**Bare four-wheel robot car chassis**

**Who needs it and why**
Students and electronics contest teams want a sturdy rolling base, so that they can spend their time on control and sensors. They add their own battery, controller, motor drivers and equipment.

**Goals**
- Drive forwards and backwards, and turn on the spot.
- Carry 5 kg, centred on the chassis.
- Reach at least 0.6 m/s with that load.
- Keep driving and turning through a class session. Grip between tyre and floor ranges from 0.8 to 1.2.

**Size and mass**
- Fit a start box of 330 x 270 mm.
- Turn on the spot inside a 400 mm circle.
- Ground clearance of at least 18 mm.
- Equipment surface no more than 80 mm above the floor.
- Mounting area of at least 170 x 260 mm.
- No more than 1 mm of sag with 5 kg at the middle.
- Bare chassis no heavier than 2.2 kg.

**What it must work with**
- Equipment fixed with M3 screws, at hole spacings we can't know beforehand.
- A 12 V supply, with no more than 75 W drawn at rated load.
- Wires that come down from a controller on top.

**Knocks and jams**
- Each wheel and all that carries it bear 2.5 N m of drive torque when the wheel jams.
- Each wheel bears a sideways knock of 35 N at the floor.

**Environment and service**
- Indoors, on dry, flat, hard floors.
- A wheel or a complete drive can be changed with hand tools and without soldering.

**Volume**
- 500 chassis a year.

# The design

**Turning sets the torque**

Turning on the spot loads the drives more than driving straight, because the wheels must scrub sideways. At the limits of the brief the robot weighs 7.2 kg, or 17.7 N on each wheel.

I start with a wheelbase of 170 mm, a track of 230 mm and 95 mm wheels. A wheel then stands 85 mm behind or ahead of the middle and 115 mm to its side, 143 mm away in all. The part of its grip that must come from the motor is 85/143. At a grip of 1.2 that is 0.594 x 1.2 x 17.7 N x 0.0475 m = 0.60 N m. At 0.8 it is 0.40 N m. A 200 mm wheelbase would ask 0.66 N m.

**Four motors and no steering**

A steered axle can't turn the car on the spot. Driving the two sides at opposite speeds can, with no linkage.

One motor a side, with a belt to the second wheel, would need 1.2 N m from each motor, plus pulleys and a bearing-mounted second axle. Four equal gearmotors avoid all that, and each wheel sits directly on its gearbox shaft. The floors are flat, so there is no suspension.

**Choosing the gearmotor**

I buy a 12 V brushed gearmotor with a 37 mm spur gearbox of 37:1, rated at 0.6 N m and 160 rpm free. A wheel turn covers pi x 95 = 298 mm, so the free speed is 0.80 m/s. At rated load I expect about 140 rpm, or 0.70 m/s.

The ratio has little room. At 50:1 the rated speed falls to about 0.5 m/s, and at 27:1 the torque falls to about 0.44 N m. Four motors at an estimated 1.56 A draw 4 x 1.56 x 12 = 75 W, so a stronger motor would break the power limit.

The gears bear 2.5 N m, which is less than the motor can give at stall. The user's driver must therefore limit the current, to 5.7 A by my estimate.

**Low deck, clear belly**

The gearbox shaft lies 7 mm off centre. With the shaft above the centre, the deck's top is 70 mm above the floor and the brackets clear it by 20.5 mm. Turned over, the gearbox would gain clearance but lift the deck to 84 mm, past the limit. An 85 mm wheel would leave only 15.5 mm below the brackets.

The wheels stand outside the deck, with 10.5 mm between its edge and the tyre. The outermost corners of the tyres sweep a circle of 360 mm.

**A flat deck for unknown equipment**

The deck is one plate of 5052-H32 aluminium, 296 x 196 x 2.5 mm. With 49 N at the middle I add two beams: 0.28 mm along the 170 mm wheelbase and 0.46 mm across the 230 mm track, 0.74 mm in all before the holes are counted. A 2 mm plate would sag 1.45 mm.

Laser cutting suits 500 a year, since the many holes and slots need no tool of their own. The holes are 3.5 mm for M3. Slots across both ends, at the corners and on either side of the front axle take other spacings. A 12 mm hole over each axle lets the user's wires down between the motors. The plate is deburred.

Holes and slots alone would leave some equipment to be drilled. Two strips, milled from 12 x 6 mm bar of 6061-T6, therefore lie along the deck. Each has five slots above a groove that keeps an M3 nut from turning; the nuts slide in from an end before its end screw is fitted. Equipment screws may reach 6 mm down, to the deck.

The strips' end screws sit in the deck's end slots, up to 51.7 mm from the middle, or in its corner slots, 68.2 to 85.8 mm from it. One strip in each reaches 51.7 + 85.8 = 137.5 mm apart, and two in the corner slots start at 2 x 68.2 = 136.4 mm. Every distance from 12 to 171 mm can thus be set. Less than 24 mm apart, the strips must stand to one side of the middle, to leave the holes for wires open, and the equipment lies 18 to 24 mm off it.

From 2 x 51.7 = 103.4 mm to 136.4 mm, one strip must sit in each kind of slot, and the equipment lies 8 to 17 mm off the middle. With all 5 kg there, a wheel on the heavy side carries up to 17.2 + 49 x 16.5/460 = 18.9 N, and turning at a grip of 1.2 asks 0.594 x 1.2 x 18.9 N x 0.0475 m = 0.64 N m, more than the motor's rating. On strips less than 24 mm apart it is up to 0.67 N m. The user must then balance the load, for instance with the battery. Notches clear the heads of the deck screws, and as the strips lie flat on the deck they add no sag of their own.

**Holding a motor square**

Each bracket is an L of 2 mm S235 steel. The gearbox's face takes six M3 x 5 screws, which enter it by 3 mm, the most it allows. Four M3 x 8 screws go down through the deck into threads in the foot, so there are no nuts to hold.

Screws alone in 3.5 mm holes could let the wheel toe by 0.8 degrees or more. Two pegs pushed up from the foot, 30 mm apart and with about 0.1 mm of play a side when coated, hold it to about 0.4 degrees. A turret press can punch the blank, tap it and form the pegs; a laser can't form the pegs. Two bends follow, then black powder coat with the threads plugged.

In a 35 N knock, with 17 N on the wheel (its share of the 7.0 kg that chassis and payload come to), the weakest section of the upright leg sees 1.72 N m. It is 22.2 mm wide net, so the stress is 1720/14.8 = 116 MPa, half the yield, even without the gearbox's help.

**From shaft to tread**

The wheel is turned from 6061-T6 bar. At 2,000 a year I prefer chips to a casting die. The outer recess is milled in the same set-up as the five web holes.

A D-shaft working directly in aluminium is a risk. At 2.5 N m the edge of an 11 mm long flat presses at about 250 MPa, around the yield of 6061. I therefore press a knurled hub of free-cutting steel into the wheel. Its D bore drives on the flat, and an M4 set screw opposite keeps the wheel from sliding off.

The tyre is a smooth band of natural rubber, compression moulded 1 mm under the rim's diameter, stretched on and bonded. A rib in the rim's groove resists side loads.

The shaft overhangs its front bush. In the knock it carries 1.83 N m where its flat begins, and 1830/19.1 = 96 MPa is easy for hardened steel, which yields above 500 MPa. The front bronze bush then takes about 110 N.

**Leads that leave with the motor**

Each motor's two leads run to a keyed, latching plug. It snaps into a lip on a tongue of the same bracket, so plugging forces never reach the solder tags. The right side is driven reversed, because its motors face the other way.

The user supplies the fuses, stop switch and drivers. All four motors starting at the current limit draw 23 A for a moment.

**Building and changing it**

Four M3 x 12 screws, with washers and nuts below, hold the strips on the bare deck. On each drive the leads are soldered first. The bracket then slides over the shaft and is screwed to the gearbox, and the plug snaps in. Each drive goes up under the deck with its pegs in their holes and takes four screws from above. These get only 0.5 N m, because more would sink their heads into the front slots.

Wheels go on last. A 2 mm hex screwdriver reaches the set screw behind the tyre, with 1.25 mm to spare. To change a drive, take off its wheel, unplug it and undo four screws. A strip set over those screws comes off first, with a 5.5 mm spanner on its nuts.

**Check against the brief**

- Start box: met, 296 x 243 mm.
- Turning circle: met, 360 mm.
- Ground clearance: met, 20.5 mm.
- Surface height: met, 70 mm on the deck and 76 mm on the strips.
- Mounting area: met, 296 x 196 mm. Eight screw heads stand 2 mm proud of the deck inside the area asked for, so flat-bottomed equipment goes on the strips or needs spacers. It also needs them where it covers the end screws of a strip in the corner slots.
- M3 equipment: met. The holes and slots take many spacings, and the strips take any rectangle of holes from 12 to 171 mm across and up to 260 mm along. An uneven pattern is held by three of its screws.
- Wires from above: met, by a 12 mm hole over each axle.
- Sag: to be tested; 0.74 mm before the holes.
- Mass: 2.0 kg by estimate, of which the strips and their fasteners take 75 g. That is within a tenth of the 2.2 kg allowed, so a first chassis must be weighed.
- Payload and turning: 0.58 N m at a grip of 1.2 with 2.0 kg of chassis, against 0.6. The margin is only 3 %, so it is to be tested, for the length of a class session and with the windings' temperature measured, as their heat over that time isn't worked out yet. An off-centre load uses it up, and so does a full load on strips less than 24 mm or 103.4 to 136.4 mm apart, unless the user balances it.
- Speed: 0.70 m/s by estimate; to be tested.
- Supply: 12 V and 75 W, with no margin; to be tested.
- Jam: the D bore bears 2.5 N m by calculation, at 250 MPa against a yield of about 375 MPa for drawn 11SMnPb30. The shaft sees 2500/42 = 60 MPa where it is round and about 80 MPa at its flat, and the bracket's screws at most 2500/(2 x 30) = 42 N each from the torque alone. The pressed joint is to be tested, and the gears depend on the user's current limit.
- Side knock: to be tested. The bracket at 116 MPa and the shaft at 96 MPa are strong enough, but the gearbox's bushes, the pressed hub and the tyre's bond are still unproven.
- Service: met, with screwdrivers, a 5.5 mm spanner where a strip covers the deck screws, and no soldering.

The motors have no thermal cut-out, and in a jam at 5.7 A the winding gets (5.7/1.56)² = 13 times its rated heat, which can burn a hand or start a fire. A wiring sheet in each box therefore calls for drivers that allow a motor more than 1.56 A for only half a second, enough for a start, and for a T2A time-lag fuse in one lead of each motor as a backup; it opens within 10 s at 5.7 A, but 5.7² x 1.3 ohm = 42 W can warm the winding's 11 g of copper by 100 K until then, and one that starts above 55 °C would pass 155 °C. A faster fuse or a thermal cut-out must therefore be chosen before release, and tested on a warm winding.

I accept some weak spots. The motors have no seals. Without encoders, the two sides can drift apart in speed. With no suspension, a wheel can lift on an uneven floor.

design.py (build123d, millimetres) builds the pieces and their assembly, and ends with product, the parts list, where each made piece names the folder of its shop programs. Part 1 of 2:

FILE: design.py
"""Four-wheel skid-steer robot chassis. The axles lie along x, the front is at -y, the robot's left at +x."""
import math

from build123d import *


# ---- Layout
WHEELBASE = 170
TRACK = 230
TYRE_D = 95
PAYLOAD_KG = 5  # with it, spinning on the spot asks 0.39 N m of each wheel at a friction of 0.8, and 0.58 at 1.2
SIDE_KNOCK = 35
AXLE_Y = WHEELBASE / 2
AXLE_Z = TYRE_D / 2
# name, side (+1 left), end (+1 rear), angle of a web hole above +y
CORNERS = [("front left", 1, -1, 64), ("front right", -1, -1, 54), ("rear right", -1, 1, 60), ("rear left", 1, 1, 47)]

# ---- Fasteners
M3, M3_CLEAR, M3_PITCH = 3, 3.4, 0.5
M4, M4_PITCH = 4, 0.7
PAN_D, PAN_H, PAN_EDGE, PAN_CROWN = 5.5, 2, 1, 3.5  # JIS B 1111 M3
CROSS_SPAN, CROSS_W, CROSS_DEPTH = 2.8, 0.7, 1.4
DECK_SCREW_L = 8  # runs right through the bracket's tapped foot
FACE_SCREW_L = 5  # enters the gearbox 3 mm, the most that such gearboxes allow
STRIP_SCREW_L = 12  # through strip, deck, washer and nut
NUT_W, NUT_H = 5.5, 2.4  # ISO 4032 M3
WASHER_D, WASHER_BORE, WASHER_T = 7, 3.2, 0.5  # ISO 7089, for M3: bridges the deck's slots
SET_SCREW_L, SET_SCREW_KEY, SET_SCREW_POINT = 5, 2, 3  # ISO 4026 M4

# ---- Gearmotor, outside: the standard 37 mm face (JGB37) with six M3 on a 31 circle, and a 12 x 6 boss and 6 mm D shaft 7 off centre.
# Its pieces are drawn along z, which points to the wheel from the gearbox's face; y is up.
GEARBOX_D, GEARBOX_L = 37, 22
FACE_CIRCLE, FACE_SCREWS = 31, 6
SHAFT_OFFSET = 7
SHAFT_D, SHAFT_FLAT, SHAFT_END = 6, 5.5, 21
SHAFT_FIT, SHAFT_CHAMFER = 0.02, 0.5  # the fit comes off the shaft
FLAT_L, BOSS_D, BOSS_H = 12, 12, 6  # as the catalogue has them
FLAT_AT = SHAFT_FLAT - SHAFT_D / 2
CAN_D, CAN_L = 36, 30
FRONT_PLATE_T = 3
CAN_END = -GEARBOX_L - CAN_L
FREE_RPM, RATED_TORQUE, PEAK_TORQUE = 160, 0.6, 2.5  # N m, from a motor of 6000 rpm and 20 mN m; the peak is what the gears bear
THROUGH = 60  # depth of a hole through any of these pieces

# ---- Gearbox, inside: three spur stages, 37:1
MODULE, PRESSURE_ANGLE, PINION_SHIFT, BACKLASH = 0.5, 20, 0.35, 0.05
PINION_TEETH, FIRST_TEETH, SECOND_TEETH, OUTPUT_TEETH = 10, 28, 33, 40
RATIO = FIRST_TEETH * SECOND_TEETH * OUTPUT_TEETH / PINION_TEETH ** 3
RUN_PLAY, END_PLAY, PRESS, SCREW_PLAY = 0.04, 0.1, 0.02, 0.2
SLEEVE_T = 0.5
FRONT_SPIGOT, REAR_PLATE_T, REAR_FLANGE = 1, 3, 1
ROOM_FRONT = -FRONT_PLATE_T - FRONT_SPIGOT
ROOM_REAR = -GEARBOX_L + REAR_PLATE_T
STAGES = [(-18.5, -16), (-14.8, -11.3), (-10.6, -4.6)]  # each stage's wheel along z; gears that pass stay 0.5 apart with all end play taken up
PINION_OVER = 0.3  # a pinion stands this far past its wheel
PIN_D, PIN_COLLAR, PIN_SEAT = 2, 3.2, 2.5
POST_D, POST_CIRCLE, POST_ANGLES, POST_SPIGOT, POST_THREAD_L = 4, 30.4, (30, 150, 225), 2.5, 6
POST_SCREW_D, POST_SCREW_PITCH, POST_SCREW_L, POST_SCREW_HEAD = 2, 0.4, 8, 3.8  # countersunk M2
MOTOR_SCREW_D, MOTOR_SCREW_PITCH, MOTOR_SCREW_L, MOTOR_SCREW_HEAD = 2.5, 0.45, 5, 4.7  # countersunk M2.5
MOTOR_SCREW_CIRCLE, MOTOR_SCREW_ANGLE = 17, 30
FRONT_BUSH_D, SMALL_BUSH_D, JOURNAL_D, JOURNAL_L = 8, 5, 3, 2.6

# ---- Motor, inside: three poles between two arcs of ferrite Y30
# The stack's sheets, each coil's turns, and the commutator's bars with their insulating core are one solid each
CAN_WALL, PILOT_D, PILOT_H = 1.5, 7, 2.5
CAN_BORE = CAN_D - 2 * CAN_WALL
MAGNET_T, MAGNET_ARC, MAGNET_L = 4.5, 130, 18
AIR_GAP = 0.4
POLES = 3
ROTOR_D = CAN_BORE - 2 * MAGNET_T - 2 * AIR_GAP
ROTOR_SHAFT_D, ROTOR_BUSH_L = 2, 4
STACK_Z, STACK_L, STACK_HUB, TOOTH_W, SHOE_T, SLOT_MOUTH = -34.5, 13, 8, 5.8, 1.6, 2.5
COIL_T, COIL_FROM, COIL_TO = 2.8, 3.6, 8.2
WIRE_D, TAIL_L = 0.28, 5  # a coil has 146 turns
COLLAR_D = 4
COMMUTATOR_D, COMMUTATOR_L, COMMUTATOR_GAP, BAR_T, RISER_W, RISER_L = 6, 4.5, 0.4, 0.5, 1.2, 5.2
SLOT_ANGLE = 180 / POLES  # from a tooth to the slot beside it, where the bars and their risers lie
END_PLATE_T, END_RIM, DOME_D, DOME_H = 1, 0.7, 9, 2.5
VENT_D, VENT_CIRCLE, VENT_ANGLES = 2.5, 28, (80, 260)
NOTCHES, NOTCH_W, NOTCH_ANGLE = 4, 4, 40  # in the can's rim, staked on the end plate's lugs
HOLDER_T, HOLDER_SKIRT, HOLDER_WALL = 1.5, 4.5, 1.2
HOLDER_FLOOR = CAN_END + END_PLATE_T + HOLDER_T
BRUSH_W, BRUSH_L = 3, 3.5
BRUSH_Z = HOLDER_FLOOR + END_PLAY + COMMUTATOR_L / 2
TAG_X, TAG_W, TAG_T, TAG_OUT, TAG_BOSS, TAG_EYE = 11, 3, 0.4, 5.5, 5, 1.2

# ---- Motor bracket, drawn in the gearmotor's coordinates
BRACKET_W, BRACKET_T, BRACKET_BEND_R = 40, 2, 1.6
BRACKET_DROP = 27  # from the deck's underside to the gearbox's middle
BOSS_SEAT_D, BOSS_SLOT_W = BOSS_D + 0.3, 11  # a keyhole: the boss enters only its round top
FOOT_L, FOOT_CORNER = 40, 3
FOOT_PITCH_ACROSS, FOOT_PITCH_ALONG, FOOT_FIRST = 30, 23, 9
FOOT_HOLES = [(i * FOOT_PITCH_ACROSS / 2, BRACKET_T - FOOT_FIRST - k * FOOT_PITCH_ALONG) for i in (-1, 1) for k in (0, 1)]  # tapped M3
PEG_D, PEG_H, PEG_IN = 3.2, 1.2, 20  # two half-shears set the toe: coated, they have 0.1 a side in the deck's holes
PEGS = [(i * FOOT_PITCH_ACROSS / 2, BRACKET_T - PEG_IN) for i in (-1, 1)]
TONGUE_W, LIP_Z, LIP_H = 13, -71, 19  # a tongue runs on between the deck's rows of holes, and its lip holds the plug

# ---- Deck
DECK_L, DECK_W, DECK_T, DECK_CORNER, DECK_CORNER_R = 296, 196, 2.5, 7.5, 2
DECK_HOLE = 3.5
CROSS_SLOT_L, CROSS_SLOT_W, EDGE_MARGIN = 108, 4.5, 8.5
CORNER_SLOT_L, CORNER_SLOT_W, CORNER_SLOT_X, CORNER_SLOT_Y = 29, 4, 77, 128.5
CORNER_HOLE_MARGIN = 9
BRACKET_SLOT_L, BRACKET_SLOT_X = 38.5, 52
MIDDLE_HOLE_D, CABLE_HOLE_D, CABLE_HOLE_Y = 14, 12, 89
GRID_X = (15, 35, 55)  # columns of holes for the user's equipment
GRID_END_Y = 108
REAR_HOLE_Y = 128
LONE_HOLE = (-38, -56)
STRIP_W, STRIP_H, STRIP_X = 12, 6, 46  # two slotted strips lie along the deck; the user sets their distance from the middle
STRIP_SLOTS, STRIP_SLOT_L, STRIP_SLOT_PITCH = 5, 52, 58
STRIP_GROOVE_W, STRIP_GROOVE_H = 5.7, 3.5  # keeps an M3 nut from turning
STRIP_NOTCH_L, STRIP_NOTCH_H = 7, 2.5  # over the heads of the deck screws
MOTOR_Z = AXLE_Z - SHAFT_OFFSET
DECK_Z = MOTOR_Z + BRACKET_DROP
FACE_X = DECK_W / 2 - BRACKET_T  # the brackets are flush with the deck's edges

# ---- Wheel and tyre, drawn along z, which points outward from the middle of the tread
WHEEL_W, RIM_D, RIM_BORE, WEB_T, WEB_FILLET = 13, 89, 79, 3, 1
WEB_HOLES, WEB_HOLE_D, WEB_HOLE_CIRCLE = 5, 20, 48
NOSE_D, NOSE_SINK = 15, 0.5  # the boss on the outer side
SPIGOT_D, MOUTH_D, MOUTH_DEPTH = 10, 8, 5  # the hub's spigot ends flush with the boss, and the shaft ends in its mouth
SPIGOT_PRESS, SPIGOT_CHAMFER = 0.03, 0.5  # its grip before it is knurled, and its lead-in
HUB_D, HUB_CHAMFER, HUB_GAP = 16, 0.5, 0.5  # on the inner side, this far clear of the gearbox's boss
EDGE_BREAK = 0.3
WHEEL_AT = TRACK / 2 - FACE_X
NOSE_END = WHEEL_W / 2 - NOSE_SINK
HUB_END = BOSS_H + HUB_GAP - WHEEL_AT
FLAT_START = SHAFT_END - FLAT_L - WHEEL_AT  # the hub's D stops on the shoulder where the shaft's flat ends
SET_SCREW_Z = -9  # opposite the flat, which it presses home; the 2.5 mm blade of a hex screwdriver passes 1.25 clear of the tyre
GROOVE_W, GROOVE_DEPTH = 6, 1  # keeps the tyre from walking off
TYRE_EDGE_R = 1.8
TYRE_GRIP, RIB_PLAY = 1, 0.2  # the tyre is moulded this much smaller than its seat, twice what the mould strays

# ---- Wiring under the deck
LEAD_D = 1.6
SHRINK_WALL, SHRINK_GRIP, SHRINK_ON_TAG, SHRINK_ON_LEAD = 0.4, 0.06, 4, 4
PLUG_W, PLUG_H, PLUG_FRONT, PLUG_BACK, PLUG_WALL, PLUG_MOUTH, PLUG_KEY = 8.2, 5.2, 13, 6, 0.7, 6.5, 1.2  # its lengths are taken from the lip's outer face
EAR_W, EAR_T, EAR_GAP, EAR_L, EAR_ROOT, BARB, BARB_L = 3, 0.7, 0.8, 7, 1.2, 0.6, 3
STOP_T, CATCH_H, CATCH_L = 1.2, 1.2, 2.5
CONTACT_PITCH, CONTACT_D, CRIMP_D, CRIMP_L = 3, 0.8, 2.2, 5
PLUG_PLAY = 0.15
PLUG_GRIP = 2.4  # from its barbs to its stop: room for the lip with its powder coat
WINDOW_W, WINDOW_H = PLUG_W + 2 * PLUG_PLAY, PLUG_H + 2 * (EAR_GAP + EAR_T + PLUG_PLAY)
PLUG_Y = 15  # above the motor's axis

BASE = (Align.CENTER, Align.CENTER, Align.MIN)
HANG = (Align.CENTER, Align.CENTER, Align.MAX)


def polar(radius, angle):
    return radius * math.cos(math.radians(angle)), radius * math.sin(math.radians(angle))


def centres(teeth):
    """Distance between a pinion and the wheel that it drives."""
    return MODULE * (PINION_TEETH + teeth) / 2


def second_pin():
    """The second compound gear meshes with the first, below the motor, and with the output gear above it."""
    a, b, span = centres(SECOND_TEETH), centres(OUTPUT_TEETH), centres(FIRST_TEETH) + SHAFT_OFFSET
    up = (a * a - b * b + span * span) / (2 * span)
    return math.sqrt(a * a - up * up), up - centres(FIRST_TEETH)


ROTOR_AT, FIRST_AT, SECOND_AT, OUTPUT_AT = (0, 0), (0, -centres(FIRST_TEETH)), second_pin(), (0, SHAFT_OFFSET)
POSTS_AT = [polar(POST_CIRCLE / 2, a) for a in POST_ANGLES]
MOTOR_SCREWS_AT = [polar(MOTOR_SCREW_CIRCLE / 2, MOTOR_SCREW_ANGLE + a) for a in (0, 180)]
FACE_SCREWS_AT = [polar(FACE_CIRCLE / 2, k * 360 / FACE_SCREWS) for k in range(FACE_SCREWS)]
FIRST_SPAN = (ROOM_REAR + END_PLAY, STAGES[1][1] + PINION_OVER)
SECOND_SPAN = (STAGES[1][0], STAGES[2][1] + PINION_OVER)


def round_edges(part, radius):
    """The circular edges of that radius, from the lowest to the highest."""
    return part.edges().filter_by(GeomType.CIRCLE).filter_by(lambda e: abs(e.radius - radius) < 1e-4).sort_by(Axis.Z)


# ======== The maker's own pieces
def deck_holes():
    """Round holes of the deck: (x, y, diameter)."""
    inner, outer = AXLE_Y - FOOT_PITCH_ACROSS / 2, AXLE_Y + FOOT_PITCH_ACROSS / 2
    screw_out = DECK_W / 2 - FOOT_FIRST
    screw_in = screw_out - FOOT_PITCH_ALONG
    half = [(x, end * y) for x in (screw_out, DECK_W / 2 - PEG_IN) for y in (inner, outer) for end in (-1, 1)]
    half += [(x, y) for x in (screw_in, GRID_X[2]) for y in (inner, outer)]
    half += [(GRID_X[0], end * y) for y in (inner, GRID_END_Y) for end in (-1, 1)]
    half += [(GRID_X[0], 0), (GRID_X[2], 0), (GRID_X[1], inner), (GRID_X[1], REAR_HOLE_Y)]
    half += [(DECK_W / 2 - CORNER_HOLE_MARGIN, end * (DECK_L / 2 - CORNER_HOLE_MARGIN)) for end in (-1, 1)]
    small = [(side * x, y, DECK_HOLE) for x, y in half for side in (-1, 1)] + [(*LONE_HOLE, DECK_HOLE)]
    return small + [(0, -CABLE_HOLE_Y, CABLE_HOLE_D), (0, 0, MIDDLE_HOLE_D), (0, CABLE_HOLE_Y, CABLE_HOLE_D)]


def deck_slots():
    """Slots of the deck: (x, y, length over all, width, angle)."""
    cross = [(0, end * (DECK_L / 2 - EDGE_MARGIN), CROSS_SLOT_L, CROSS_SLOT_W, 0) for end in (-1, 1)]
    corner = [(side * CORNER_SLOT_X, end * CORNER_SLOT_Y, CORNER_SLOT_L, CORNER_SLOT_W, -45 * side * end) for side in (-1, 1) for end in (-1, 1)]
    bracket = [(side * BRACKET_SLOT_X, -AXLE_Y + k * FOOT_PITCH_ACROSS / 2, BRACKET_SLOT_L, DECK_HOLE, 0) for side in (-1, 1) for k in (-1, 1)]
    return cross + corner + bracket


def make_deck():
    """One flat plate, with its underside on z = 0."""
    with BuildPart() as deck:
        with BuildSketch() as plan:
            Rectangle(DECK_W, DECK_L)
            chamfer(plan.vertices(), DECK_CORNER)
            fillet(plan.vertices(), DECK_CORNER_R)
            for x, y, d in deck_holes():
                with Locations((x, y)):
                    Circle(d / 2, mode=Mode.SUBTRACT)
            for x, y, length, width, angle in deck_slots():
                with Locations((x, y)):
                    SlotOverall(length, width, rotation=angle, mode=Mode.SUBTRACT)
        extrude(amount=DECK_T)
    return deck.part


def make_slotted_strip():
    """Lies on the deck, with its underside on z = 0; nuts for the user's equipment slide in its groove."""
    with BuildPart() as strip:
        Box(STRIP_W, DECK_L, STRIP_H, align=BASE)
        Box(STRIP_GROOVE_W, DECK_L, STRIP_GROOVE_H, align=BASE, mode=Mode.SUBTRACT)
        with Locations(*[(0, end * (AXLE_Y + k * FOOT_PITCH_ACROSS / 2)) for end in (-1, 1) for k in (-1, 1)]):
            Box(STRIP_W, STRIP_NOTCH_L, STRIP_NOTCH_H, align=BASE, mode=Mode.SUBTRACT)
        with BuildSketch():
            with GridLocations(0, STRIP_SLOT_PITCH, 1, STRIP_SLOTS):
                SlotOverall(STRIP_SLOT_L, DECK_HOLE, rotation=90)
        extrude(amount=STRIP_H, mode=Mode.SUBTRACT)
    return strip.part


def bent_strip(corner, along, down):
    """The section of a right-angled bend: from its outer corner one leg runs to x = along, the other to y = down."""
    x, y = corner
    with BuildSketch(mode=Mode.PRIVATE) as strip:
        Polygon((along, y - BRACKET_T), (x - BRACKET_T, y - BRACKET_T), (x - BRACKET_T, down), (x, down), corner, (along, y), align=None)
        fillet(strip.vertices().sort_by_distance((x - BRACKET_T, y - BRACKET_T))[0], BRACKET_BEND_R)
        fillet(strip.vertices().sort_by_distance(corner)[0], BRACKET_BEND_R + BRACKET_T)
    return strip.sketch


def make_bracket():
    """An L of sheet: the round-ended leg takes the gearbox, the foot lies under the deck, and the lip on its tongue holds the plug."""
    toe, top = BRACKET_T - FOOT_L, Plane.XZ.offset(-BRACKET_DROP)
    with BuildPart() as bracket:
        with BuildSketch(Plane.ZY):
            add(bent_strip((BRACKET_T, BRACKET_DROP), toe, 0))
        extrude(amount=BRACKET_W / 2, both=True)
        fillet(bracket.edges().filter_by(Axis.Y).group_by(Axis.Z)[0], FOOT_CORNER)
        Cylinder(BRACKET_W / 2, BRACKET_T, align=BASE)  # round lower end
        with Locations((0, BRACKET_DROP, toe)):
            Box(TONGUE_W, BRACKET_T, toe - LIP_Z, align=(Align.CENTER, Align.MAX, Align.MAX))  # tongue
        with BuildSketch(Plane.XY.offset(LIP_Z)):  # the lip is flush with the foot's side, so that the gearmotor passes it
            add(bent_strip((BRACKET_W / 2, BRACKET_DROP), -TONGUE_W / 2, BRACKET_DROP - LIP_H))
        extrude(amount=TONGUE_W / 2, both=True)
        fillet([*bracket.edges().filter_by(Axis.X).filter_by_position(Axis.Y, BRACKET_DROP - LIP_H, BRACKET_DROP - LIP_H),
                bracket.edges().filter_by(Axis.Y).group_by(Axis.Z)[0].sort_by(Axis.X)[0]], FOOT_CORNER)
        with Locations((BRACKET_W / 2, PLUG_Y, LIP_Z)):
            Box(2 * BRACKET_T, WINDOW_H, WINDOW_W, mode=Mode.SUBTRACT)
        with BuildSketch():
            SlotCenterToCenter(2 * SHAFT_OFFSET, BOSS_SLOT_W, rotation=90)
            with Locations(OUTPUT_AT):
                Circle(BOSS_SEAT_D / 2)
            with Locations(*FACE_SCREWS_AT):
                Circle(M3_CLEAR / 2)
        extrude(amount=BRACKET_T, mode=Mode.SUBTRACT)
        with BuildSketch(top):
            with Locations(*FOOT_HOLES):
                Circle(M3 / 2)
        extrude(amount=BRACKET_T, mode=Mode.SUBTRACT)
        for face, mode in ((top, Mode.ADD), (top.offset(BRACKET_T), Mode.SUBTRACT)):  # each peg leaves a pit under it
            with BuildSketch(face):
                with Locations(*PEGS):
                    Circle(PEG_D / 2)
            extrude(amount=-PEG_H, mode=mode)
        fillet(bracket.edges().group_by(Axis.Y)[-1], 2 * EDGE_BREAK)  # the pegs' rolled edges lead them in
    return bracket.part


def make_wheel():
    """Rim, web and boss in one; the inner side is a plain dish, on whose floor the hub seats."""
    face, web = WHEEL_W / 2, WEB_T / 2
    with BuildPart() as wheel:
        Cylinder(RIM_D / 2, WHEEL_W)
        with BuildSketch(Plane.XZ) as recesses:
            for start, low in ((NOSE_D / 2, web), (0, -web - face)):
                with Locations((start, low)):
                    Rectangle(RIM_BORE / 2 - start, face, align=(Align.MIN, Align.MIN))
            fillet(recesses.vertices().filter_by(lambda v: abs(v.Y) < face and v.X > web), WEB_FILLET)
            with Locations((RIM_D / 2, 0)):
                Rectangle(2 * GROOVE_DEPTH, GROOVE_W)
        revolve(axis=Axis.Z, mode=Mode.SUBTRACT)
        with Locations((0, 0, NOSE_END)):
            Cylinder(NOSE_D / 2, NOSE_SINK, align=BASE, mode=Mode.SUBTRACT)
        Hole(SPIGOT_D / 2)  # 10 H7
        chamfer(round_edges(wheel, SPIGOT_D / 2)[0], SPIGOT_CHAMFER)
        rim_edges = [round_edges(wheel, d / 2)[k] for d in (RIM_D, RIM_BORE) for k in (0, -1)]
        chamfer([*rim_edges, round_edges(wheel, NOSE_D / 2)[-1]], EDGE_BREAK)
        with PolarLocations(WEB_HOLE_CIRCLE / 2, WEB_HOLES):
            Hole(WEB_HOLE_D / 2)
    return wheel.part


def make_hub():
    """Its knurled spigot is pressed into the wheel; its D bore, for a 6 mm shaft 5.5 over the flat, clocks and drives it."""
    spigot = (SPIGOT_D + SPIGOT_PRESS) / 2
    with BuildPart() as hub:
        with Locations((0, 0, HUB_END)):
            Cylinder(HUB_D / 2, -WEB_T / 2 - HUB_END, align=BASE)
            Cylinder(spigot, NOSE_END - HUB_END, align=BASE)
            Cylinder(SHAFT_D / 2, FLAT_START - HUB_END, align=BASE, mode=Mode.SUBTRACT)  # the shaft is still round here
        with Locations((0, 0, NOSE_END)):
            Hole(MOUTH_D / 2, MOUTH_DEPTH)
        chamfer([*round_edges(hub, HUB_D / 2), round_edges(hub, SHAFT_D / 2)[0]], HUB_CHAMFER)
        chamfer([round_edges(hub, spigot)[-1], round_edges(hub, MOUTH_D / 2)[-1]], EDGE_BREAK)
        with BuildSketch():
            Circle(SHAFT_D / 2)
            with Locations((FLAT_AT, 0)):
                Rectangle(SHAFT_D, SHAFT_D, align=(Align.MIN, Align.CENTER), mode=Mode.SUBTRACT)
        extrude(amount=THROUGH, both=True, mode=Mode.SUBTRACT)
        with Locations(Plane((0, 0, SET_SCREW_Z), z_dir=(-1, 0, 0))):
            Cylinder(M4 / 2, HUB_D, align=BASE, mode=Mode.SUBTRACT)
    return hub.part


def make_tyre():
    """A smooth solid band, stretched over the rim and bonded to it."""
    seat = (RIM_D - TYRE_GRIP) / 2  # drawn as moulded: stretched on, its tread is 0.9 larger across
    with BuildPart() as tyre:
        with BuildSketch(Plane.XZ) as section:
            with Locations((seat, 0)):
                Rectangle(TYRE_D / 2 - seat, WHEEL_W, align=(Align.MIN, Align.CENTER))
            fillet(section.vertices().group_by(Axis.X)[-1], TYRE_EDGE_R)
            with Locations((seat, 0)):
                Rectangle(2 * (GROOVE_DEPTH - RIB_PLAY), GROOVE_W - 2 * RIB_PLAY)  # rib in the wheel's groove
            fillet(section.vertices().group_by(Axis.X)[0], GROOVE_DEPTH / 2)
        revolve(axis=Axis.Z)
    return tyre.part


# ======== The bought gearmotor: gearbox
def gear_outline(teeth, shift):
    """Involute spur teeth, the first one on +x."""
    alpha, pitch = math.radians(PRESSURE_ANGLE), MODULE * teeth / 2
    base, tip, root = pitch * math.cos(alpha), pitch + MODULE * (1 + shift), pitch - MODULE * (1.25 - shift)
    thick = MODULE * (math.pi / 2 + 2 * shift * math.tan(alpha)) - BACKLASH / 2

    def half_angle(radius):
        roll = math.acos(min(base / radius, 1))
        return math.degrees(thick / (2 * pitch) + math.tan(alpha) - alpha - math.tan(roll) + roll)

    start, step = max(base, root + MODULE / 4), 360 / teeth
    flank = (start, (start + tip) / 2, tip)
    with BuildSketch() as outline:
        with BuildLine():
            for k in range(teeth):
                rise = [polar(r, k * step - half_angle(r)) for r in flank]
                fall = [polar(r, k * step + half_angle(r)) for r in reversed(flank)]
                ThreePointArc(*rise)
                Line(rise[-1], fall[0])
                ThreePointArc(*fall)
                ThreePointArc(fall[-1], polar(root, (k + 0.5) * step), polar(start, (k + 1) * step - half_angle(start)))
        make_face()
    return outline.sketch


def toothed(teeth, z):
    """A wheel's or pinion's outline at height z; the pinions are shifted out and the wheels in."""
    return gear_outline(teeth, PINION_SHIFT if teeth == PINION_TEETH else -PINION_SHIFT).moved(Location((0, 0, z)))


def make_compound_gear(teeth, stage, span):
    low, high = STAGES[stage]
    with BuildPart() as gear:
        extrude(toothed(teeth, low), amount=high - low, dir=(0, 0, 1))
        extrude(toothed(PINION_TEETH, high), amount=span[1] - high, dir=(0, 0, 1))
        with Locations((0, 0, span[0])):
            Cylinder(PIN_COLLAR / 2, high - span[0], align=BASE)  # thrust face
        Hole((PIN_D + RUN_PLAY) / 2, THROUGH)
    return gear.part


def make_first_gear():
    return make_compound_gear(FIRST_TEETH, 0, FIRST_SPAN)


def make_second_gear():
    return make_compound_gear(SECOND_TEETH, 1, SECOND_SPAN)


def make_output_gear():
    low, high = STAGES[2]
    with BuildPart() as gear:
        extrude(toothed(OUTPUT_TEETH, low), amount=high - low, dir=(0, 0, 1))
        with Locations((0, 0, high)):
            Cylinder(FRONT_BUSH_D / 2, ROOM_FRONT - END_PLAY - high, align=BASE)  # thrust face
        Hole((SHAFT_D - SHAFT_FIT - PRESS) / 2, THROUGH)
    return gear.part


def make_motor_pinion():
    low, high = STAGES[0]
    with BuildPart() as pinion:
        extrude(toothed(PINION_TEETH, low - PINION_OVER), amount=high - low + 2 * PINION_OVER, dir=(0, 0, 1))
        Hole((ROTOR_SHAFT_D - PRESS) / 2, THROUGH)
    return pinion.part


def make_gear_pin(collar_from, collar_to):
    with BuildPart() as pin:
        with Locations((0, 0, ROOM_REAR - PIN_SEAT)):
            Cylinder(PIN_D / 2, ROOM_FRONT - ROOM_REAR + 2 * PIN_SEAT, align=BASE)
        chamfer(pin.edges().filter_by(GeomType.CIRCLE), EDGE_BREAK)
        with Locations((0, 0, collar_from)):
            Cylinder(PIN_COLLAR / 2, collar_to - collar_from, align=BASE)
    return pin.part


def make_first_pin():
    return make_gear_pin(FIRST_SPAN[1] + END_PLAY, ROOM_FRONT)


def make_second_pin():
    return make_gear_pin(ROOM_REAR, SECOND_SPAN[0] - END_PLAY)


def make_output_shaft():
    """Held endwise inside the gearbox: by its shoulder on the rear bush, and by its gear on the front one."""
    shoulder, radius = ROOM_REAR + END_PLAY, (SHAFT_D - SHAFT_FIT) / 2
    with BuildPart() as shaft:
        with Locations((0, 0, shoulder)):
            Cylinder(radius, SHAFT_END - shoulder, align=BASE)
            Cylinder(JOURNAL_D / 2, JOURNAL_L, align=HANG)
        chamfer(round_edges(shaft, radius)[-1], SHAFT_CHAMFER)
        chamfer(round_edges(shaft, JOURNAL_D / 2)[0], EDGE_BREAK)
        with Locations((FLAT_AT - SHAFT_FIT / 2, 0, SHAFT_END)):
            Box(SHAFT_D, SHAFT_D, FLAT_L, align=(Align.MIN, Align.CENTER, Align.MAX), mode=Mode.SUBTRACT)
    return shaft.part


def make_front_plate():
    with BuildPart() as plate:
        Cylinder(GEARBOX_D / 2, FRONT_PLATE_T, align=HANG)
        Cylinder(GEARBOX_D / 2 - SLEEVE_T, -ROOM_FRONT, align=HANG)
        chamfer(round_edges(plate, GEARBOX_D / 2), EDGE_BREAK)
        with Locations(OUTPUT_AT):
            Cylinder(BOSS_D / 2, BOSS_H, align=BASE)
            chamfer(round_edges(plate, BOSS_D / 2)[-1], EDGE_BREAK)
            Hole(FRONT_BUSH_D / 2, THROUGH)
        with Locations(*FACE_SCREWS_AT):
            Hole(M3 / 2, THROUGH)
        with Locations(*POSTS_AT):
            CounterSinkHole((POST_SCREW_D + SCREW_PLAY) / 2, POST_SCREW_HEAD / 2, THROUGH, 90)
        with Locations((*FIRST_AT, ROOM_FRONT)):
            Cylinder(PIN_D / 2, PIN_SEAT, align=BASE, mode=Mode.SUBTRACT)
        with Locations((*SECOND_AT, ROOM_FRONT)):
            Cylinder(PIN_COLLAR / 2, ROOM_FRONT - SECOND_SPAN[1] - END_PLAY, align=HANG)  # thrust pad of the second gear
            Cylinder(PIN_D / 2, 2 * PIN_SEAT, mode=Mode.SUBTRACT)
    return plate.part


def make_rear_plate():
    with BuildPart() as plate:
        with Locations((0, 0, -GEARBOX_L)):
            Cylinder(GEARBOX_D / 2, REAR_FLANGE, align=BASE)
            Cylinder(GEARBOX_D / 2 - SLEEVE_T, REAR_PLATE_T, align=BASE)
        for places, d in (([ROTOR_AT], PILOT_D), ([OUTPUT_AT], SMALL_BUSH_D), ([FIRST_AT, SECOND_AT], PIN_D), (POSTS_AT, POST_SPIGOT)):
            with Locations(*places):
                Hole(d / 2, THROUGH)
        with Locations(*[(*at, ROOM_REAR) for at in MOTOR_SCREWS_AT]):
            CounterSinkHole((MOTOR_SCREW_D + SCREW_PLAY) / 2, MOTOR_SCREW_HEAD / 2, THROUGH, 90)
    return plate.part


def make_tube(outside, bore, low, high):
    with BuildPart() as tube:
        with BuildSketch(Plane.XY.offset(low)):
            Circle(outside / 2)
            Circle(bore / 2, mode=Mode.SUBTRACT)
        extrude(amount=high - low)
    return tube.part


def make_sleeve():
    return make_tube(GEARBOX_D, GEARBOX_D - 2 * SLEEVE_T, REAR_FLANGE - GEARBOX_L, -FRONT_PLATE_T)


def make_front_bush():
    return make_tube(FRONT_BUSH_D + PRESS, SHAFT_D - SHAFT_FIT + RUN_PLAY, ROOM_FRONT, BOSS_H - END_PLAY)


def make_rear_bush():
    return make_tube(SMALL_BUSH_D + PRESS, JOURNAL_D + RUN_PLAY, -GEARBOX_L, ROOM_REAR)


def make_post():
    with BuildPart() as post:
        with Locations((0, 0, ROOM_REAR)):
            Cylinder(POST_D / 2, ROOM_FRONT - ROOM_REAR, align=BASE)
            Cylinder((POST_SPIGOT + PRESS) / 2, REAR_PLATE_T, align=HANG)
        with Locations((0, 0, ROOM_FRONT)):
            Hole(POST_SCREW_D / 2, POST_THREAD_L)
    return post.part


def make_countersunk_screw(thread, length, head):
    with BuildPart() as screw:
        Cylinder(thread / 2, length, align=HANG)
        Cone(thread / 2, head / 2, (head - thread) / 2, align=HANG)
        for turn in (0, 90):
            Box(head / 2, thread / 4, thread / 3, rotation=(0, 0, turn), align=HANG, mode=Mode.SUBTRACT)
    return screw.part


def make_post_screw():
    return make_countersunk_screw(POST_SCREW_D, POST_SCREW_L, POST_SCREW_HEAD)


def make_motor_screw():
    return make_countersunk_screw(MOTOR_SCREW_D, MOTOR_SCREW_L, MOTOR_SCREW_HEAD)


# ======== The bought gearmotor: motor
def make_can():
    with BuildPart() as can:
        with Locations((0, 0, -GEARBOX_L)):
            Cylinder(CAN_D / 2, CAN_L, align=HANG)
            fillet(round_edges(can, CAN_D / 2)[-1], CAN_WALL / 2)
            Cylinder(PILOT_D / 2, PILOT_H, align=BASE)
        with Locations((0, 0, CAN_END)):
            Cylinder(CAN_BORE / 2, CAN_L - CAN_WALL, align=BASE, mode=Mode.SUBTRACT)
            Cylinder(CAN_D / 2 - END_RIM, END_PLATE_T, align=BASE, mode=Mode.SUBTRACT)  # seat of the end plate
            with PolarLocations(CAN_D / 2, NOTCHES, NOTCH_ANGLE):
                Box(2 * CAN_WALL, NOTCH_W, END_PLATE_T, align=BASE, mode=Mode.SUBTRACT)
        Hole(SMALL_BUSH_D / 2, THROUGH)
        with Locations(*MOTOR_SCREWS_AT):
            Hole(MOTOR_SCREW_D / 2, THROUGH)
    return can.part


def make_magnet():
    with BuildPart() as magnet:
        with BuildSketch(Plane.XZ):
            with Locations(((CAN_BORE - MAGNET_T) / 2, STACK_Z)):
                Rectangle(MAGNET_T, MAGNET_L)
        revolve(axis=Axis.Z, revolution_arc=MAGNET_ARC)
    return magnet.part


def make_rotor_bush():
    return make_tube(SMALL_BUSH_D + PRESS, ROTOR_SHAFT_D + RUN_PLAY, -ROTOR_BUSH_L, 0)


def make_rotor_shaft():
    tail, nose = HOLDER_FLOOR - ROTOR_BUSH_L, STAGES[0][1] + PINION_OVER
    collar = -GEARBOX_L + PILOT_H - ROTOR_BUSH_L - END_PLAY
    with BuildPart() as shaft:
        with Locations((0, 0, tail)):
            Cylinder(ROTOR_SHAFT_D / 2, nose - tail, align=BASE)
        chamfer(shaft.edges().filter_by(GeomType.CIRCLE), EDGE_BREAK)
        with Locations((0, 0, collar)):
            Cylinder(COLLAR_D / 2, collar - STACK_Z - STACK_L / 2, align=HANG)  # thrust collar
    return shaft.part


def make_rotor_stack():
    with BuildPart() as stack:
        with BuildSketch(Plane.XY.offset(STACK_Z)):
            Circle(ROTOR_D / 2)
            Circle(ROTOR_D / 2 - SHOE_T, mode=Mode.SUBTRACT)
            with PolarLocations(ROTOR_D / 2, POLES, SLOT_ANGLE):
                Rectangle(4 * SHOE_T, SLOT_MOUTH, mode=Mode.SUBTRACT)
            with PolarLocations(0, POLES):
                Rectangle((ROTOR_D - SHOE_T) / 2, TOOTH_W, align=(Align.MIN, Align.CENTER))
            Circle(STACK_HUB / 2)
            Circle((ROTOR_SHAFT_D - PRESS) / 2, mode=Mode.SUBTRACT)
        extrude(amount=STACK_L / 2, both=True)
    return stack.part


def make_coil():
    """Its two tails run to the risers on either side of its tooth: the three coils form a delta."""
    with BuildPart() as coil:
        with BuildSketch(Plane.YZ.offset(COIL_FROM)):
            with Locations((0, STACK_Z)):
                RectangleRounded(TOOTH_W + 2 * COIL_T, STACK_L + 2 * COIL_T, COIL_T)
                Rectangle(TOOTH_W, STACK_L, mode=Mode.SUBTRACT)
        extrude(amount=COIL_TO - COIL_FROM)
        for way in (-1, 1):
            hook = Plane((*polar(RISER_L - WIRE_D, way * SLOT_ANGLE), STACK_Z - STACK_L / 2 - COIL_T), z_dir=(*polar(1, way * (SLOT_ANGLE - 90)), 0))
            with Locations(hook.offset(RISER_W / 2)):
                Cylinder(WIRE_D / 2, TAIL_L, align=BASE)
    return coil.part


def make_commutator():
    """Its gaps are in line with the teeth: a coil is reversed as its tooth passes the middle of a magnet, where the brushes lie."""
    low, stack = HOLDER_FLOOR + END_PLAY, STACK_Z - STACK_L / 2
    with BuildPart() as commutator:
        with BuildSketch(Plane.XY.offset(low)):
            Circle(COMMUTATOR_D / 2)
            with PolarLocations(COMMUTATOR_D / 2, POLES):
                Rectangle(2 * BAR_T, COMMUTATOR_GAP, mode=Mode.SUBTRACT)
        extrude(amount=COMMUTATOR_L)
        with BuildSketch(Plane.XY.offset(low + COMMUTATOR_L)):  # each bar's riser lies between two coils, and takes a tail of both
            with PolarLocations(0, POLES, SLOT_ANGLE):
                Rectangle(RISER_L, RISER_W, align=(Align.MIN, Align.CENTER))
        extrude(amount=stack - COIL_T + WIRE_D - low - COMMUTATOR_L)
        with Locations((0, 0, low)):
            Cylinder(COMMUTATOR_D / 2 - BAR_T, stack - low, align=BASE)  # its core reaches the stack
        Hole((ROTOR_SHAFT_D - PRESS) / 2, THROUGH)
    return commutator.part


def make_brush_holder():
    with BuildPart() as holder:
        with Locations((0, 0, HOLDER_FLOOR - HOLDER_T)):
            Cylinder(CAN_BORE / 2, HOLDER_T + HOLDER_SKIRT, align=BASE)
        with Locations((0, 0, HOLDER_FLOOR)):
            Cylinder(CAN_BORE / 2 - HOLDER_WALL, HOLDER_SKIRT, align=BASE, mode=Mode.SUBTRACT)
        with Locations((TAG_X, 0, CAN_END), (-TAG_X, 0, CAN_END)):
            Cylinder(TAG_BOSS / 2, END_PLATE_T, align=BASE)  # insulates the tag from the end plate
            Box(TAG_T, TAG_W, END_PLATE_T + HOLDER_T, align=BASE, mode=Mode.SUBTRACT)
        Hole(SMALL_BUSH_D / 2, THROUGH)
        with Locations(*[polar(VENT_CIRCLE / 2, a) for a in VENT_ANGLES]):
            Hole(VENT_D / 2, THROUGH)
    return holder.part


def make_end_plate():
    with BuildPart() as plate:
        with Locations((0, 0, CAN_END)):
            Cylinder(CAN_D / 2 - END_RIM, END_PLATE_T, align=BASE)
            Cylinder(DOME_D / 2, DOME_H, align=HANG)
            with PolarLocations(CAN_BORE / 2, NOTCHES, NOTCH_ANGLE):
                Box(2 * (CAN_WALL - EDGE_BREAK), NOTCH_W, END_PLATE_T, align=BASE)  # lugs, which keep the brushes in line with the magnets
        fillet(round_edges(plate, DOME_D / 2)[0], END_PLATE_T)
        with Locations((0, 0, HOLDER_FLOOR)):
            Hole(SMALL_BUSH_D / 2, ROTOR_BUSH_L)
        Hole(JOURNAL_D / 2, THROUGH)
        with Locations((TAG_X, 0), (-TAG_X, 0)):
            Hole(TAG_BOSS / 2, THROUGH)
        with Locations(*[polar(VENT_CIRCLE / 2, a) for a in VENT_ANGLES]):
            Hole(VENT_D / 2, THROUGH)
    return plate.part


def make_brush():
    with BuildPart() as brush:
        with BuildSketch(Plane.XY.offset(BRUSH_Z)):
            Rectangle(BRUSH_W, COMMUTATOR_D / 2 + BRUSH_L, align=(Align.CENTER, Align.MIN))
            Circle(COMMUTATOR_D / 2, mode=Mode.SUBTRACT)
        extrude(amount=BRUSH_W / 2, both=True)
    return brush.part


def make_brush_leaf():
    """The leaf that presses a brush on the commutator, drawn as fitted; its root passes through the holder as the solder tag."""
    back, tip = COMMUTATOR_D / 2 + BRUSH_L, CAN_END - TAG_OUT
    with BuildPart() as leaf:
        with BuildSketch(Plane.XY.offset(BRUSH_Z)) as strip:
            outer, inner = (TAG_X + TAG_T / 2, back + TAG_T), (TAG_X - TAG_T / 2, back)
            Polygon((inner[0], 0), (outer[0], 0), outer, (-BRUSH_W, outer[1]), (-BRUSH_W, back), inner, align=None)
            fillet(strip.vertices().sort_by_distance(inner)[0], BRUSH_W)
            fillet(strip.vertices().sort_by_distance(outer)[0], BRUSH_W + TAG_T)
        extrude(amount=BRUSH_W / 2, both=True)
        with Locations((TAG_X, 0, tip)):
            Box(TAG_T, TAG_W, BRUSH_Z + BRUSH_W / 2 - tip, align=BASE)
        with Locations((TAG_X, 0, tip + TAG_W / 2)):
            Cylinder(TAG_EYE / 2, 2 * TAG_T, rotation=(0, 90, 0), mode=Mode.SUBTRACT)
    return leaf.part


# ======== Standard fasteners
def make_pan_screw(length):
    with BuildPart() as screw:
        with BuildSketch(Plane.XZ):
            with BuildLine():
                Polyline((PAN_CROWN / 2, PAN_H), (0, PAN_H), (0, -length), (M3 / 2 - EDGE_BREAK, -length), (M3 / 2, EDGE_BREAK - length), (M3 / 2, 0), (PAN_D / 2, 0), (PAN_D / 2, PAN_EDGE))
                TangentArc((PAN_D / 2, PAN_EDGE), (PAN_CROWN / 2, PAN_H), tangent=(0, 1))
            make_face()
        revolve(axis=Axis.Z)
        with Locations((0, 0, PAN_H)):
            for turn in (0, 90):
                Box(CROSS_SPAN, CROSS_W, CROSS_DEPTH, rotation=(0, 0, turn), align=HANG, mode=Mode.SUBTRACT)
    return screw.part


def make_deck_screw():
    return make_pan_screw(DECK_SCREW_L)


def make_face_screw():
    return make_pan_screw(FACE_SCREW_L)


def make_strip_screw():
    return make_pan_screw(STRIP_SCREW_L)


def make_strip_washer():
    return make_tube(WASHER_D, WASHER_BORE, -WASHER_T, 0)


def make_strip_nut():
    with BuildPart() as nut:
        with BuildSketch():
            RegularPolygon(NUT_W / 2, 6, major_radius=False)
            Circle(M3 / 2, mode=Mode.SUBTRACT)
        extrude(amount=-NUT_H)
    return nut.part


def make_set_screw():
    with BuildPart() as screw:
        Cylinder(M4 / 2, SET_SCREW_L, align=HANG)
        chamfer(round_edges(screw, M4 / 2)[0], (M4 - SET_SCREW_POINT) / 2)
        with BuildSketch():
            RegularPolygon(SET_SCREW_KEY / 2, 6, major_radius=False)
        extrude(amount=-SET_SCREW_KEY, mode=Mode.SUBTRACT)
    return screw.part


# ======== Wiring parts
def make_shrink_sleeve():
    """Shrunk flat on the tag, which lies above z = 0, and round on the lead below it."""
    with BuildPart() as sleeve:
        with BuildSketch():
            RectangleRounded(LEAD_D + 3 * SHRINK_WALL, TAG_W + 2 * SHRINK_WALL, 2 * SHRINK_WALL)
            Rectangle(TAG_T - SHRINK_GRIP, TAG_W - SHRINK_GRIP, mode=Mode.SUBTRACT)
        extrude(amount=SHRINK_ON_TAG)
        Cylinder(LEAD_D / 2 + SHRINK_WALL, SHRINK_ON_LEAD, align=HANG)
        Cylinder(LEAD_D / 2, SHRINK_ON_LEAD, align=HANG, mode=Mode.SUBTRACT)
    return sleeve.part


def make_plug():
    """A panel plug, open toward +z and keyed by the cut corners on its minus side. The lip lies under z = 0, between its stop and its ears' barbs."""
    side, inner = PLUG_H / 2, PLUG_H / 2 + EAR_GAP
    outer, tail = inner + EAR_T, EDGE_BREAK - BRACKET_T
    with BuildPart() as plug:
        with Locations((0, 0, -PLUG_BACK)):
            Box(PLUG_W, PLUG_H, PLUG_BACK + PLUG_FRONT, align=BASE)
        with Locations((0, 0, -PLUG_GRIP)):
            Box(PLUG_W, WINDOW_H + 2 * STOP_T, STOP_T, align=HANG)  # stop
        with BuildSketch(Plane.YZ):
            Polygon((side, EAR_L), (inner, EAR_L), (inner, tail), (outer, tail), (outer, 0), (outer + BARB, 0), (outer, BARB_L),
                    (outer, EAR_L + EDGE_BREAK), (side, EAR_L + EAR_ROOT), align=None)  # ear
            mirror(about=Plane.YZ)
            Polygon((-side, PLUG_FRONT), (-side - CATCH_H, PLUG_FRONT - CATCH_L), (-side, PLUG_FRONT - CATCH_L), align=None)  # catch for the socket's latch
        extrude(amount=EAR_W / 2, both=True)
        with BuildSketch(Plane.XY.offset(PLUG_FRONT)) as mouth:
            Rectangle(PLUG_W - 2 * PLUG_WALL, PLUG_H - 2 * PLUG_WALL)
            chamfer(mouth.vertices().group_by(Axis.X)[-1], PLUG_KEY)
        extrude(amount=-PLUG_MOUTH, mode=Mode.SUBTRACT)
        with BuildSketch(Plane.XY.offset(-PLUG_BACK)):
            with GridLocations(CONTACT_PITCH, 0, 2, 1):
                Circle(CRIMP_D / 2)
        extrude(amount=PLUG_BACK + CRIMP_L, mode=Mode.SUBTRACT)
        with GridLocations(CONTACT_PITCH, 0, 2, 1):
            Hole(CONTACT_D / 2)
    return plug.part


def make_contact():
    """Crimped on the lead's core and on its insulation, and latched in the plug."""
    with BuildPart() as contact:
        Cylinder(CONTACT_D / 2, PLUG_FRONT - PLUG_WALL, align=BASE)
        chamfer(round_edges(contact, CONTACT_D / 2)[-1], CONTACT_D / 4)
        Cylinder(CRIMP_D / 2, CRIMP_L, align=BASE)
        Cylinder(LEAD_D / 2, CRIMP_L - PLUG_WALL, align=BASE, mode=Mode.SUBTRACT)
    return contact.part


# ======== Places
def seat(side, end):
    """A gearmotor's and its bracket's coordinates in the robot."""
    return Plane((side * FACE_X, end * AXLE_Y, MOTOR_Z), x_dir=(0, side, 0), z_dir=(side, 0, 0)).location


def meshed(wheel_at, wheel_turn, teeth, pinion_at):
    """The angle at which a pinion's gap faces the tooth of its wheel."""
    line = math.degrees(math.atan2(pinion_at[1] - wheel_at[1], pinion_at[0] - wheel_at[0]))
    return line + 180 + 180 / PINION_TEETH - (wheel_turn - line) * teeth / PINION_TEETH


def train(side, end, angle):
    """Places of one gearmotor's output, second gear, first gear and rotor."""
    output = angle if side > 0 else 180 - angle
    second = meshed(OUTPUT_AT, output, OUTPUT_TEETH, SECOND_AT)
    first = meshed(SECOND_AT, second, SECOND_TEETH, FIRST_AT)
    rotor = meshed(FIRST_AT, first, FIRST_TEETH, ROTOR_AT)
    return [seat(side, end) * Pos(*at) * Rot(Z=turn) for at, turn in ((OUTPUT_AT, output), (SECOND_AT, second), (FIRST_AT, first), (ROTOR_AT, rotor))]


def leads(side, end):
    """One motor's two leads, which stay with their drive: inward from its tags, up, and across into its plug. Red joins the plus tag to the plus pin."""
    tip, back = CAN_END - TAG_OUT, BRACKET_W / 2 - PLUG_BACK
    free, near, far = tip - SHRINK_ON_LEAD, LIP_Z + CONTACT_PITCH / 2, LIP_Z - CONTACT_PITCH / 2
    inward, up, across, under = (0, 0, -1), (0, 1, 0), (1, 0, 0), (-1, 0, 0)
    rise, turn = free - near, TAG_X - (free - far)
    ways = {"red": [((-TAG_X, 0, tip), inward), ((-TAG_X, 0, free), inward), ((-TAG_X, rise, near), up), ((PLUG_Y - rise - TAG_X, PLUG_Y, near), across),
                    ((back, PLUG_Y, near), across), ((BRACKET_W / 2 + CRIMP_L - PLUG_WALL, PLUG_Y, near), across)],
            "black": [((TAG_X, 0, tip), inward), ((TAG_X, 0, free), inward), ((turn, 0, far), under), ((turn - PLUG_Y / 2, PLUG_Y / 2, far), up), ((turn, PLUG_Y, far), across),
                      ((back, PLUG_Y, far), across), ((BRACKET_W / 2 + CRIMP_L - PLUG_WALL, PLUG_Y, far), across)]}
    frame = Plane(seat(side, end))
    return [{"d": LEAD_D, "finish": f"{colour} plastic",
             "through": [["chassis", list(frame.from_local_coords(at)), list(frame.from_local_coords(heading) - frame.origin)] for at, heading in way]}
            for colour, way in ways.items()]


if __name__ == "__main__":
    seats = [seat(side, end) for _, side, end, _ in CORNERS]
    outputs, seconds, firsts, rotors = zip(*[train(*corner[1:]) for corner in CORNERS])
    hubs = [output * Pos(Z=WHEEL_AT) for output in outputs]
    bolts = [s * Plane((x, BRACKET_DROP, z), z_dir=(0, 1, 0), x_dir=(1, 0, 0)).location for s in seats for x, z in FOOT_HOLES]
    pairs = [s * Rot(Z=turn) for s in seats for turn in (0, 180)]
    plugs = [s * Plane((BRACKET_W / 2, PLUG_Y, LIP_Z), x_dir=(0, 0, -1), z_dir=(1, 0, 0)).location for s in seats]
    contacts = [p * Pos(X=k * CONTACT_PITCH / 2) for p in plugs for k in (-1, 1)]
    strips = [Pos(side * STRIP_X, 0, DECK_Z + DECK_T) for side in (-1, 1)]
    strip_ends = [s * Pos(0, end * (DECK_L / 2 - EDGE_MARGIN), 0) for s in strips for end in (-1, 1)]  # in the deck's cross slots

    def copies(piece, places):
        return [place * piece for place in places]

    assembly = Compound(children=[
        Pos(Z=DECK_Z) * make_deck(),  # Deck-1
        *copies(make_slotted_strip(), strips),  # Slotted strip
        *copies(make_strip_screw(), [e * Pos(Z=STRIP_H) for e in strip_ends]),  # Strip screw
        *copies(make_strip_washer(), [e * Pos(Z=-DECK_T) for e in strip_ends]),  # Strip washer
        *copies(make_strip_nut(), [e * Pos(Z=-DECK_T - WASHER_T) for e in strip_ends]),  # Strip nut
        *copies(make_bracket(), seats),  # Motor bracket
        *copies(make_wheel(), hubs),  # Wheel
        *copies(make_tyre(), hubs),  # Tyre
        *copies(make_hub(), hubs),  # Hub
        *copies(make_set_screw(), [h * Pos(-(SHAFT_D - SHAFT_FIT) / 2 - SET_SCREW_L, 0, SET_SCREW_Z) * Rot(Y=-90) for h in hubs]),  # Set screw
        *copies(make_face_screw(), [s * Pos(*at, BRACKET_T) for s in seats for at in FACE_SCREWS_AT]),  # Face screw
        *copies(make_deck_screw(), [b * Pos(Z=DECK_T) for b in bolts]),  # Deck screw
        *copies(make_front_plate(), seats),  # Gearbox front plate
        *copies(make_sleeve(), seats),  # Gearbox sleeve
        *copies(make_rear_plate(), seats),  # Gearbox rear plate
        *copies(make_post(), [s * Pos(*at) for s in seats for at in POSTS_AT]),  # Gearbox post
        *copies(make_post_screw(), [s * Pos(*at) for s in seats for at in POSTS_AT]),  # Post screw
        *copies(make_first_pin(), [s * Pos(*FIRST_AT) for s in seats]),  # First pin
        *copies(make_second_pin(), [s * Pos(*SECOND_AT) for s in seats]),  # Second pin
        *copies(make_front_bush(), [s * Pos(*OUTPUT_AT) for s in seats]),  # Front bush
        *copies(make_rear_bush(), [s * Pos(*OUTPUT_AT) for s in seats]),  # Rear bush
        *copies(make_first_gear(), firsts),  # First gear
        *copies(make_second_gear(), seconds),  # Second gear
        *copies(make_output_gear(), outputs),  # Output gear
        *copies(make_output_shaft(), outputs),  # Output shaft
        *copies(make_motor_screw(), [s * Pos(*at, ROOM_REAR) for s in seats for at in MOTOR_SCREWS_AT]),  # Motor screw
        *copies(make_can(), seats),  # Motor can
        *copies(make_magnet(), [p * Rot(Z=90 - MAGNET_ARC / 2) for p in pairs]),  # Magnet
        *copies(make_rotor_bush(), [s * Pos(Z=z) for s in seats for z in (PILOT_H - GEARBOX_L, HOLDER_FLOOR)]),  # Rotor bush
        *copies(make_brush_holder(), seats),  # Brush holder
        *copies(make_brush_leaf(), pairs),  # Brush leaf and tag
        *copies(make_brush(), pairs),  # Carbon brush
        *copies(make_end_plate(), seats),  # Motor end plate
        *copies(make_rotor_shaft(), rotors),  # Rotor shaft
        *copies(make_rotor_stack(), rotors),  # Rotor stack
        *copies(make_coil(), [r * Rot(Z=k * 360 / POLES) for r in rotors for k in range(POLES)]),  # Rotor coil
        *copies(make_commutator(), rotors),  # Commutator
        *copies(make_motor_pinion(), rotors),  # Motor pinion
        *copies(make_shrink_sleeve(), [p * Pos(TAG_X, 0, CAN_END - TAG_OUT) for p in pairs]),  # Shrink sleeve
        *copies(make_plug(), plugs),  # Plug
        *copies(make_contact(), contacts),  # Plug contact
    ])

    GEARMOTOR = f"gear motor 37 mm with spur gearbox {RATIO:.0f}:1, 12 V, {FREE_RPM} rpm, {RATED_TORQUE} N m"
    PLUG = f"snap-in panel plug for coated 2 mm sheet, grip {PLUG_GRIP} mm, 2 poles at 3 mm, crimp contacts, keyed, latching, 8 A"
    UNITS = range(1, len(CORNERS) + 1)

    def of(n, piece, each=1):
        """The copies of a piece that belong to corner n."""
        return [f"{piece}-{each * (n - 1) + k + 1}" for k in range(each)]

    def thread(male, d, pitch, start, stop):
        return {"male": male, "d": d, "pitch": pitch, "from": list(start), "to": list(stop)}

    # The gearmotor's pieces: how many in one, material, finish, grams
    INSIDE = {
        "Gearbox front plate": (1, "zinc", "zinc steel", 27.5),
        "Gearbox sleeve": (1, "steel", "chrome", 8),
        "Gearbox rear plate": (1, "steel", "zinc steel", 22),
        "Gearbox post": (3, "brass", "brass", 1.5),
        "Post screw": (3, "steel", "zinc steel", 0.2),
        "First pin": (1, "hardened steel", "steel", 0.8),
        "Second pin": (1, "hardened steel", "steel", 0.6),
        "Front bush": (1, "sintered bronze", "bronze", 1.4),
        "Rear bush": (1, "sintered bronze", "bronze", 0.3),
        "First gear": (1, "hardened steel", "steel", 3.5),
        "Second gear": (1, "hardened steel", "steel", 6.4),
        "Output gear": (1, "hardened steel", "steel", 13),
        "Output shaft": (1, "hardened steel", "steel", 8.8),
        "Motor screw": (2, "steel", "zinc steel", 0.2),
        "Motor can": (1, "steel", "#c4bb62 zinc steel", 47.5),
        "Magnet": (2, "ferrite", "dark grey", 12.8),
        "Rotor bush": (2, "sintered bronze", "bronze", 0.4),
        "Brush holder": (1, "PA6", "#d8d2a0 plastic", 2),
        "Brush leaf and tag": (2, "phosphor bronze", "bronze", 0.3),
        "Carbon brush": (2, "carbon", "black", 0.1),
        "Motor end plate": (1, "steel", "zinc steel", 8),
        "Rotor shaft": (1, "hardened steel", "steel", 1.3),
        "Rotor stack": (1, "electrical steel", "steel", 25),
        "Rotor coil": (3, "copper", "copper", 3.7),
        "Commutator": (1, "copper", "copper", 0.6),
        "Motor pinion": (1, "brass", "brass", 0.5),
    }
    THREADS = {
        "Gearbox front plate": [thread(False, M3, M3_PITCH, (*at, 0), (*at, ROOM_FRONT)) for at in FACE_SCREWS_AT],
        "Gearbox post": [thread(False, POST_SCREW_D, POST_SCREW_PITCH, (0, 0, ROOM_FRONT), (0, 0, ROOM_FRONT - POST_THREAD_L))],
        "Post screw": [thread(True, POST_SCREW_D, POST_SCREW_PITCH, (0, 0, -POST_SCREW_D), (0, 0, -POST_SCREW_L))],
        "Motor can": [thread(False, MOTOR_SCREW_D, MOTOR_SCREW_PITCH, (*at, -GEARBOX_L), (*at, -GEARBOX_L - CAN_WALL)) for at in MOTOR_SCREWS_AT],
        "Motor screw": [thread(True, MOTOR_SCREW_D, MOTOR_SCREW_PITCH, (0, 0, -MOTOR_SCREW_D), (0, 0, -MOTOR_SCREW_L))],
    }

    def moving(n):
        """What turns at corner n, from the wheel back to the rotor."""
        return {
            "wheel": [c for p in ("Output shaft", "Output gear", "Hub", "Set screw", "Wheel", "Tyre") for c in of(n, p)],
            "second gear": of(n, "Second gear"),
            "first gear": of(n, "First gear"),
            "rotor": [c for p in ("Rotor shaft", "Rotor stack", "Commutator", "Motor pinion") for c in of(n, p)] + of(n, "Rotor coil", POLES),
        }

    def drive_steps(n, side):
        """One gearmotor, its bracket and its plug are put together aside. The leads are soldered to the tags first, and have their contacts crimped on."""
        return [
            {"put": [c for piece, (each, *_) in INSIDE.items() for c in of(n, piece, each)]},
            {"put": of(n, "Shrink sleeve", 2), "from": [-side, 0, 0], "travel": 15},
            {"put": of(n, "Motor bracket"), "from": [side, 0, 0], "travel": 105},
            {"put": of(n, "Face screw", FACE_SCREWS), "from": [side, 0, 0], "travel": 25},
            {"put": [*of(n, "Plug"), *of(n, "Plug contact", 2)], "from": [0, -side, 0], "travel": 45},
        ]

    def wheel_steps(n, name, side):
        """The set screw is started in the bare hub, a turn short of the bore. It is tightened once the wheel is on, turned so that the screw points down."""
        return [
            {"group": f"{name} wheel", "steps": [{"put": of(n, "Hub")},
                                                 {"put": of(n, "Set screw"), "from": [round(-v, 4) for v in Plane(hubs[n - 1]).x_dir], "travel": 10},
                                                 {"put": of(n, "Wheel"), "from": [side, 0, 0], "travel": 20},
                                                 {"put": of(n, "Tyre"), "from": [side, 0, 0], "travel": 20}]},
            {"put": [f"@{name} wheel"], "from": [side, 0, 0], "travel": 25},
        ]

    corners = [(n, name, side) for n, (name, side, _, _) in zip(UNITS, CORNERS)]
    UP, DOWN = [0, 0, 1], [0, 0, -1]
    product = {
        "name": "C600 four-wheel robot car chassis",
        "yearly": 500,
        "pieces": {
            "Deck": {"folder": "deck", "material": "aluminium 5052-H32", "finish": "aluminium"},
            "Slotted strip": {"folder": "slotted_strip", "material": "aluminium 6061-T6", "finish": "aluminium"},
            "Motor bracket": {"folder": "motor_bracket", "material": "mild steel S235", "finish": "black paint"},
            "Wheel": {"folder": "wheel", "material": "aluminium 6061-T6", "finish": "black anodised"},
            "Hub": {"folder": "hub", "material": "free-cutting steel 11SMnPb30", "finish": "blackened steel", "inside": "steel"},
            "Tyre": {"folder": "tyre", "material": "rubber NR", "finish": "black rubber"},
            "Set screw": {"bought": f"ISO4026 M4x{SET_SCREW_L}"},  # 1.5 N m, with medium threadlocker
            # The deck screws take 0.5 N m: more would sink their heads into the deck's slots
            **{piece: {"bought": f"pan head screw JIS B 1111 M3x{length}, cross recess, with locking patch", "material": "steel", "finish": "nickel",
                       "threads": [thread(True, M3, M3_PITCH, (0, 0, 0), (0, 0, -length))]}
               for piece, length in (("Face screw", FACE_SCREW_L), ("Deck screw", DECK_SCREW_L), ("Strip screw", STRIP_SCREW_L))},
            "Strip washer": {"bought": "plain washer ISO 7089 for M3", "material": "steel", "finish": "nickel"},
            "Strip nut": {"bought": "hexagon nut ISO 4032 M3", "material": "steel", "finish": "nickel",
                          "threads": [thread(False, M3, M3_PITCH, (0, 0, 0), (0, 0, -NUT_H))]},
            **{piece: {"bought": GEARMOTOR, "material": material, "finish": finish, "grams": grams, **({"threads": THREADS[piece]} if piece in THREADS else {})}
               for piece, (_, material, finish, grams) in INSIDE.items()},
            "Shrink sleeve": {"bought": "heat-shrink tube 3.2 mm, 2:1", "material": "polyolefin", "finish": "black plastic", "grams": 0.05, "flexible": True},
            "Plug": {"bought": PLUG, "material": "pa66", "finish": "black plastic", "grams": 0.8},
            "Plug contact": {"bought": PLUG, "material": "brass", "finish": "nickel", "grams": 0.1},
        },
        "bodies": {"chassis": ["Deck-1"], **{f"{name} {part}": names for n, name, _ in corners for part, names in moving(n).items()}},
        "joins": [
            *[[f"Tyre-{n}", f"Wheel-{n}", "glue"] for n in UNITS],
            *[[f"Hub-{n}", f"Wheel-{n}", "press"] for n in UNITS],
            *[[f"Plug-{n}", f"Motor bracket-{n}", "snap"] for n in UNITS],
            *[[sleeve, tag, "press"] for n in UNITS for sleeve, tag in zip(of(n, "Shrink sleeve", 2), of(n, "Brush leaf and tag", 2))],
        ],
